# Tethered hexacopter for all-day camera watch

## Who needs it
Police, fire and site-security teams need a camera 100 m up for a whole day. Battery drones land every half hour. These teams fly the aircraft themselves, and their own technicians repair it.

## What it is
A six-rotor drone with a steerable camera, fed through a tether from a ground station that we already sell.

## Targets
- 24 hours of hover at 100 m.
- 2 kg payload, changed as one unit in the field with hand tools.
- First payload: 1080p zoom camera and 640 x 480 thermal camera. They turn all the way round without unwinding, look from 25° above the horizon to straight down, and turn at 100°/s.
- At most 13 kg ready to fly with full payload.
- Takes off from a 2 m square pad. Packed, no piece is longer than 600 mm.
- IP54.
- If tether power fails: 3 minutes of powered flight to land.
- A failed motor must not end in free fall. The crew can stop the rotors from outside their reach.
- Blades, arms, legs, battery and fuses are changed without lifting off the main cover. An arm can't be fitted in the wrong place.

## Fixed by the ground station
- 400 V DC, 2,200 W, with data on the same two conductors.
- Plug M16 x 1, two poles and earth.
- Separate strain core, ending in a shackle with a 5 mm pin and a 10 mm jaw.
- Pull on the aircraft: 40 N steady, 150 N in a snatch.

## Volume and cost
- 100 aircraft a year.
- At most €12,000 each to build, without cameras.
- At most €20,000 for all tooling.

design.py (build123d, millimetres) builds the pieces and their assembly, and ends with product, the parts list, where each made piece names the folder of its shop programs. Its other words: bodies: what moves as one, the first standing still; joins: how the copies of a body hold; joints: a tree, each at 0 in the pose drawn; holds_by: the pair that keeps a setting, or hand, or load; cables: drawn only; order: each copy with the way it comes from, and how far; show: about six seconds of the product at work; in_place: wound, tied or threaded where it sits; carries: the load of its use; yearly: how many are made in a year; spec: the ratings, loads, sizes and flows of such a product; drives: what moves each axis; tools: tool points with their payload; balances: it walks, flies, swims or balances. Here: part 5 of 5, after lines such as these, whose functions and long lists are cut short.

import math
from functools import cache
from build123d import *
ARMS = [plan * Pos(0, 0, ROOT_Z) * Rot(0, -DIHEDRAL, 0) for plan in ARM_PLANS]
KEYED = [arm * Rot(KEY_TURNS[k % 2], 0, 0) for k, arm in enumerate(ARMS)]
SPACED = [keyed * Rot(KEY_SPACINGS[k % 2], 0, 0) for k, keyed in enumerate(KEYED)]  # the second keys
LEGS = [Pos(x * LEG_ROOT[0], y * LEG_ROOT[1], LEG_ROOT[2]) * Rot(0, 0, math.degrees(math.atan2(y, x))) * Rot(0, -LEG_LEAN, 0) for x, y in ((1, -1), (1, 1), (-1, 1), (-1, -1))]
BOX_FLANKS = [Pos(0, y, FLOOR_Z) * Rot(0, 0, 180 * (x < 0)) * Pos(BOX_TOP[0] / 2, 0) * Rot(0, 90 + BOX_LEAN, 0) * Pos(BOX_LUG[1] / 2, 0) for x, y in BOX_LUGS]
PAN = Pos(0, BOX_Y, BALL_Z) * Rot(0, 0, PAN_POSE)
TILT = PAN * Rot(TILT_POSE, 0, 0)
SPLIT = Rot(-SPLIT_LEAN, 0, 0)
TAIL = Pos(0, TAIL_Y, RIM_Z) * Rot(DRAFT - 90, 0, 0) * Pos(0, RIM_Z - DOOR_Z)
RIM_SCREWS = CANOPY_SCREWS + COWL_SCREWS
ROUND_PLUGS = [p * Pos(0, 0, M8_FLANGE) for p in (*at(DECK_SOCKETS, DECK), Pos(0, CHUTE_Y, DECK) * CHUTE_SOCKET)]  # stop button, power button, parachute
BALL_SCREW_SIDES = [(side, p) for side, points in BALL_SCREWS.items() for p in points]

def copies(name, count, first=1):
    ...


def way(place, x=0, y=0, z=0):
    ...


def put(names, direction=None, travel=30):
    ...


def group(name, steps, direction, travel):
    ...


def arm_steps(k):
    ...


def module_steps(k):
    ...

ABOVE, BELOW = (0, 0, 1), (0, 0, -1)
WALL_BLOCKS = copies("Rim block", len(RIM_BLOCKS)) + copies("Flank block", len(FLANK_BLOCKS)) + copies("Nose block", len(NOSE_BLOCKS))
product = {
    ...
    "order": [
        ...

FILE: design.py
        *[step for k in range(6) for step in group(f"socket {k + 1}", [
            put(f"Arm socket-{k + 1}"), put(f"Key pin-{k + 1}", way(KEYED[k], z=1)), put(f"Key pin-{k + 7}", way(SPACED[k], z=1)), put(copies("Socket dowel", 2, 2 * k + 1), BELOW), put(f"Arm receptacle-{k + 1}", way(ARMS[k], x=-1))], ABOVE, 60)],
        put(copies("Frame spacer", 4) + ["Modem-1", "Network switch-1"], ABOVE), put(copies("Lower frame screw", 28) + copies("Lower unit screw", 4), BELOW),
        *group("battery bay", [put("Battery tray-1"), put("Battery socket-1", (0, 1, 0)), put(copies("Float screw", 2), (0, -1, 0))], ABOVE, 60), put(copies("Tray screw", 4), ABOVE, 60), put("Inlet board-1", BELOW), put(copies("Board screw", 4, 5), BELOW),
        *group("converter unit", [
            put("Heat sink-1"), put([*copies("Converter", 3), *copies("Sink spacer", 4), "Toothed washer-3"], ABOVE), put("Earth terminal-3", ABOVE), put([*copies("Converter screw", 6), "Earth screw-1"], ABOVE)], BELOW, 50),
        put(copies("Sink screw", 4), ABOVE), *[put(copies(name, 2), BELOW) for name in ("Toothed washer", "Earth terminal", "Earth nut")],
        put("Hub board-1", ABOVE), put(copies("Board screw", 4), ABOVE), put(copies("Leg column", 4), ABOVE, 60),
        *group("deck", [
            put("Upper plate-1"), put(copies("Parachute nut", 3), BELOW), put(copies("Shoulder standoff", 4), ABOVE), put(["Radio-1", *copies("Controller damper", 4), *copies("Deck socket", 2)], ABOVE),
            put(copies("Upper unit screw", 6) + copies("Deck nut", 2), BELOW),
            *group("controller", [put("Controller tray-1"), put("Flight controller-1", ABOVE), put(copies("Controller screw", 2), BELOW)], ABOVE, 30), put(copies("Controller tray screw", 4), ABOVE)], ABOVE, 30),
        put(copies("Antenna foot", 2), ABOVE), put(copies("Upper frame screw", 20) + copies("Antenna screw", 4) + copies("Eye bolt", 4), ABOVE), put(copies("Antenna", 2), ABOVE),
        put(copies("Leg block", 4), BELOW), put(copies("Block screw", 12), ABOVE, 70), put("Sink gasket-1", BELOW),
        *group("hull", [
            put("Hull-1"), put("Nose floor-1", ABOVE), put(copies("Floor insert", 6), ABOVE), *[put(f"Box insert-{n}", way(flank, z=1), 10) for n, flank in enumerate(BOX_FLANKS, 1)],
            put(["Post grommet-1", "Tether socket-1", "Payload socket-1", "Cable grommet-1"], BELOW), put(["Socket nut-1", "Panel nut-4"], ABOVE, 45), put("Shell gasket-1", ABOVE)], BELOW, 70),
        put(copies("Floor screw", 6), ABOVE, 60),
        *[step for k in range(4) for step in (*group(f"leg socket {k + 1}", [put(f"Leg socket-{k + 1}"), put(f"Leg seal-{k + 1}", way(LEGS[k], z=1))], way(LEGS[k], z=-1), 55),
                                              put(f"Leg bolt-{k + 1}", way(LEGS[k], z=-1), 55))],
        *group("shroud", [put("Shroud-1"), put(copies("Blower", 2), ABOVE), put(copies("Blower screw", 4), BELOW)], BELOW, 40), put(copies("Shroud screw", 4), BELOW),
        *group("service cover", [put("Service cover-1"), put("Vent-1", BELOW), put("Panel nut-3, Service gasket-1", ABOVE)], BELOW, 30), put(copies("Service screw", 8), BELOW),
        put(copies("Round plug", 2), ABOVE),  # the buttons are plugged in while the canopy hangs over the deck
        *group("canopy", [
            put("Canopy-1"), put(["Hatch rim-1", "Door sill-1", *WALL_BLOCKS], BELOW, 150), put(["Hatch seal-1", *copies("Canopy magnet", 3)], ABOVE),
            *[step for side, x in (("Right", 1), ("Left", -1)) for step in ({**put(f"{side} cowl seal-1"), "in_place": "poured"}, put(f"{side} cowl-1", (x, 0, 0), 60))],
            put(copies("Canopy insert", len(RIM_SCREWS)), BELOW), put(["Stop button-1", "Power button-1", *copies("Door nut", 2)], way(TAIL, z=1)), put(copies("Panel nut", 2), way(TAIL, z=-1), 20)], ABOVE, 140),
        put(copies("Canopy screw", len(RIM_SCREWS)), BELOW), put(copies("Shoulder washer", 4), ABOVE), put(copies("Shoulder screw", 4), ABOVE),
        *group("payload", [
            put("Belly box-1"), put([*copies("Gimbal damper", 4), "Box gasket-1"], ABOVE, 100), put(copies("Damper foot screw", 4), BELOW),
            *group("gimbal", [
                put("Gimbal mount-1"), *group("pan module", [*module_steps(0), put("Slip ring body-1, Slip ring stub-1", ABOVE)], ABOVE, 45), put(copies("Housing screw", 3), ABOVE),
                put("Yoke-1", BELOW), put(copies("Pad screw", 4), BELOW), put("Neck cover-1", BELOW, 100), put("Shelf screw-1", BELOW), put("Neck screw-1", way(PAN, x=1)),
                *group("ball", [
                    put("Tilt plate-1"), *group("tilt module", module_steps(1), way(PAN, x=-1), 30), put(copies("Housing screw", 3, 4), way(PAN, x=-1)),
                    *group("ball wall", [put("Ball wall-1"), put("Wall seal-1", way(TILT, x=1))], way(TILT, x=1), 30), put("Shaft bung-1", way(TILT, x=1)),
                    *group("bracket", [put("Camera bracket-1"), put(copies("Bracket nut", 2) + copies("Video standoff", 2), way(TILT, y=-1))], way(TILT, x=1), 30), put(copies("Output screw", 4), way(TILT, x=1)),
                    put("Day camera-1, Thermal camera-1", way(TILT, y=-1), 50), put(copies("Camera screw", 4), way(TILT, y=1)), put("Inertial sensor-1", way(TILT, z=-1)),
                    put("Trim weight-1", way(TILT, y=-1)), put("Video encoder-1, Trim screw-1", way(TILT, y=1)), put(copies("Video screw", 2), way(TILT, y=1)),
                    put("Ball rear-1", way(TILT * SPLIT, y=1), 80), put(copies("Ball rear screw", 2), way(TILT, y=1), 45),
                    *group("ball front", [put("Ball front-1"), put("Day window-1, Thermal window-1", way(TILT, y=-1), 40), put("Ball gasket-1", way(TILT * SPLIT, y=1))], way(TILT * SPLIT, y=-1), 80),
                    *[put(f"Ball screw-{n}", way(TILT * SPLIT, y=-side), 55) for n, (side, _) in enumerate(BALL_SCREW_SIDES, 1)]], way(PAN, y=-0.6, z=-0.8), 120),
                put(copies("Yoke screw", 3), way(PAN, x=-1)), put("Cap gasket-1", way(PAN, x=-1)), put("Tilt cap-1", way(PAN, x=-1), 40), put(copies("Cap screw", 3), way(PAN, x=-1))], BELOW, 50),
            *group("damper plate", [put("Damper plate-1"), put("Gimbal controller-1, Stub grommet-1", ABOVE), put(copies("Gimbal controller screw", 2), BELOW)], ABOVE, 100),
            put(copies("Mount screw", 4) + copies("Damper head screw", 4), ABOVE, 100)], BELOW, 30),
        *[put(f"Box screw-{n}", way(flank, z=1), 15) for n, flank in enumerate(BOX_FLANKS, 1)],
        *[put(f"Bezel-{k + 1}", way(ARMS[k], x=1)) for k in range(6)], put("Parachute-1", ABOVE, 100), put(copies("Parachute screw", 3), ABOVE, 100),
        put("Round plug-3", way(ROUND_PLUGS[2], z=1), 10),
        put("Door gasket-1", way(TAIL, z=1)), put("Battery-1", (0, 1, 0), 160),
        *group("door", [put("Battery door-1"), put(copies("Door pad", 2), way(TAIL, z=-1))], way(TAIL, z=1), 30), put(copies("Door screw", 2), way(TAIL, z=1)),
        *group("hatch", [put("Hatch-1"), put(copies("Hatch magnet", 3), BELOW)], ABOVE, 30),
        *[step for k in range(4) for step in (*group(f"leg {k + 1}", [put(f"Leg tube-{k + 1}"), put(f"Foot-{k + 1}", way(LEGS[k], z=-1), 40)], way(LEGS[k], z=-1), 40),
                                              put(f"Leg lock screw-{k + 1}", way(LEGS[k], x=1)))],
        *[step for k in range(6) for step in arm_steps(k)],
    ],
    "show": [
        {"move": {**{f"rotor {n}": (-1) ** n * turns * 360 for n in range(1, 7)}, "pan": pan, "tilt": tilt}, "seconds": 1.5, "steady": True}
        for turns, pan, tilt in ((3, -70, -40), (7, 80, -20), (11, 200, 55), (15, 360, 0))
    ],
    # 150 N is a snatch of the tether, which the battery's peak power meets; the steady pull is about 40 N (100 m of tether and the winch's tension)
    "carries": [{"on": ["Tether post-1"], "newtons": 150}],
    "spec": {
        "grams": 9500,  # estimate: 8 kg of aircraft and 1.5 kg of payload
        "volts": 400, "watts": 2200, "ip": 54,
    },
}
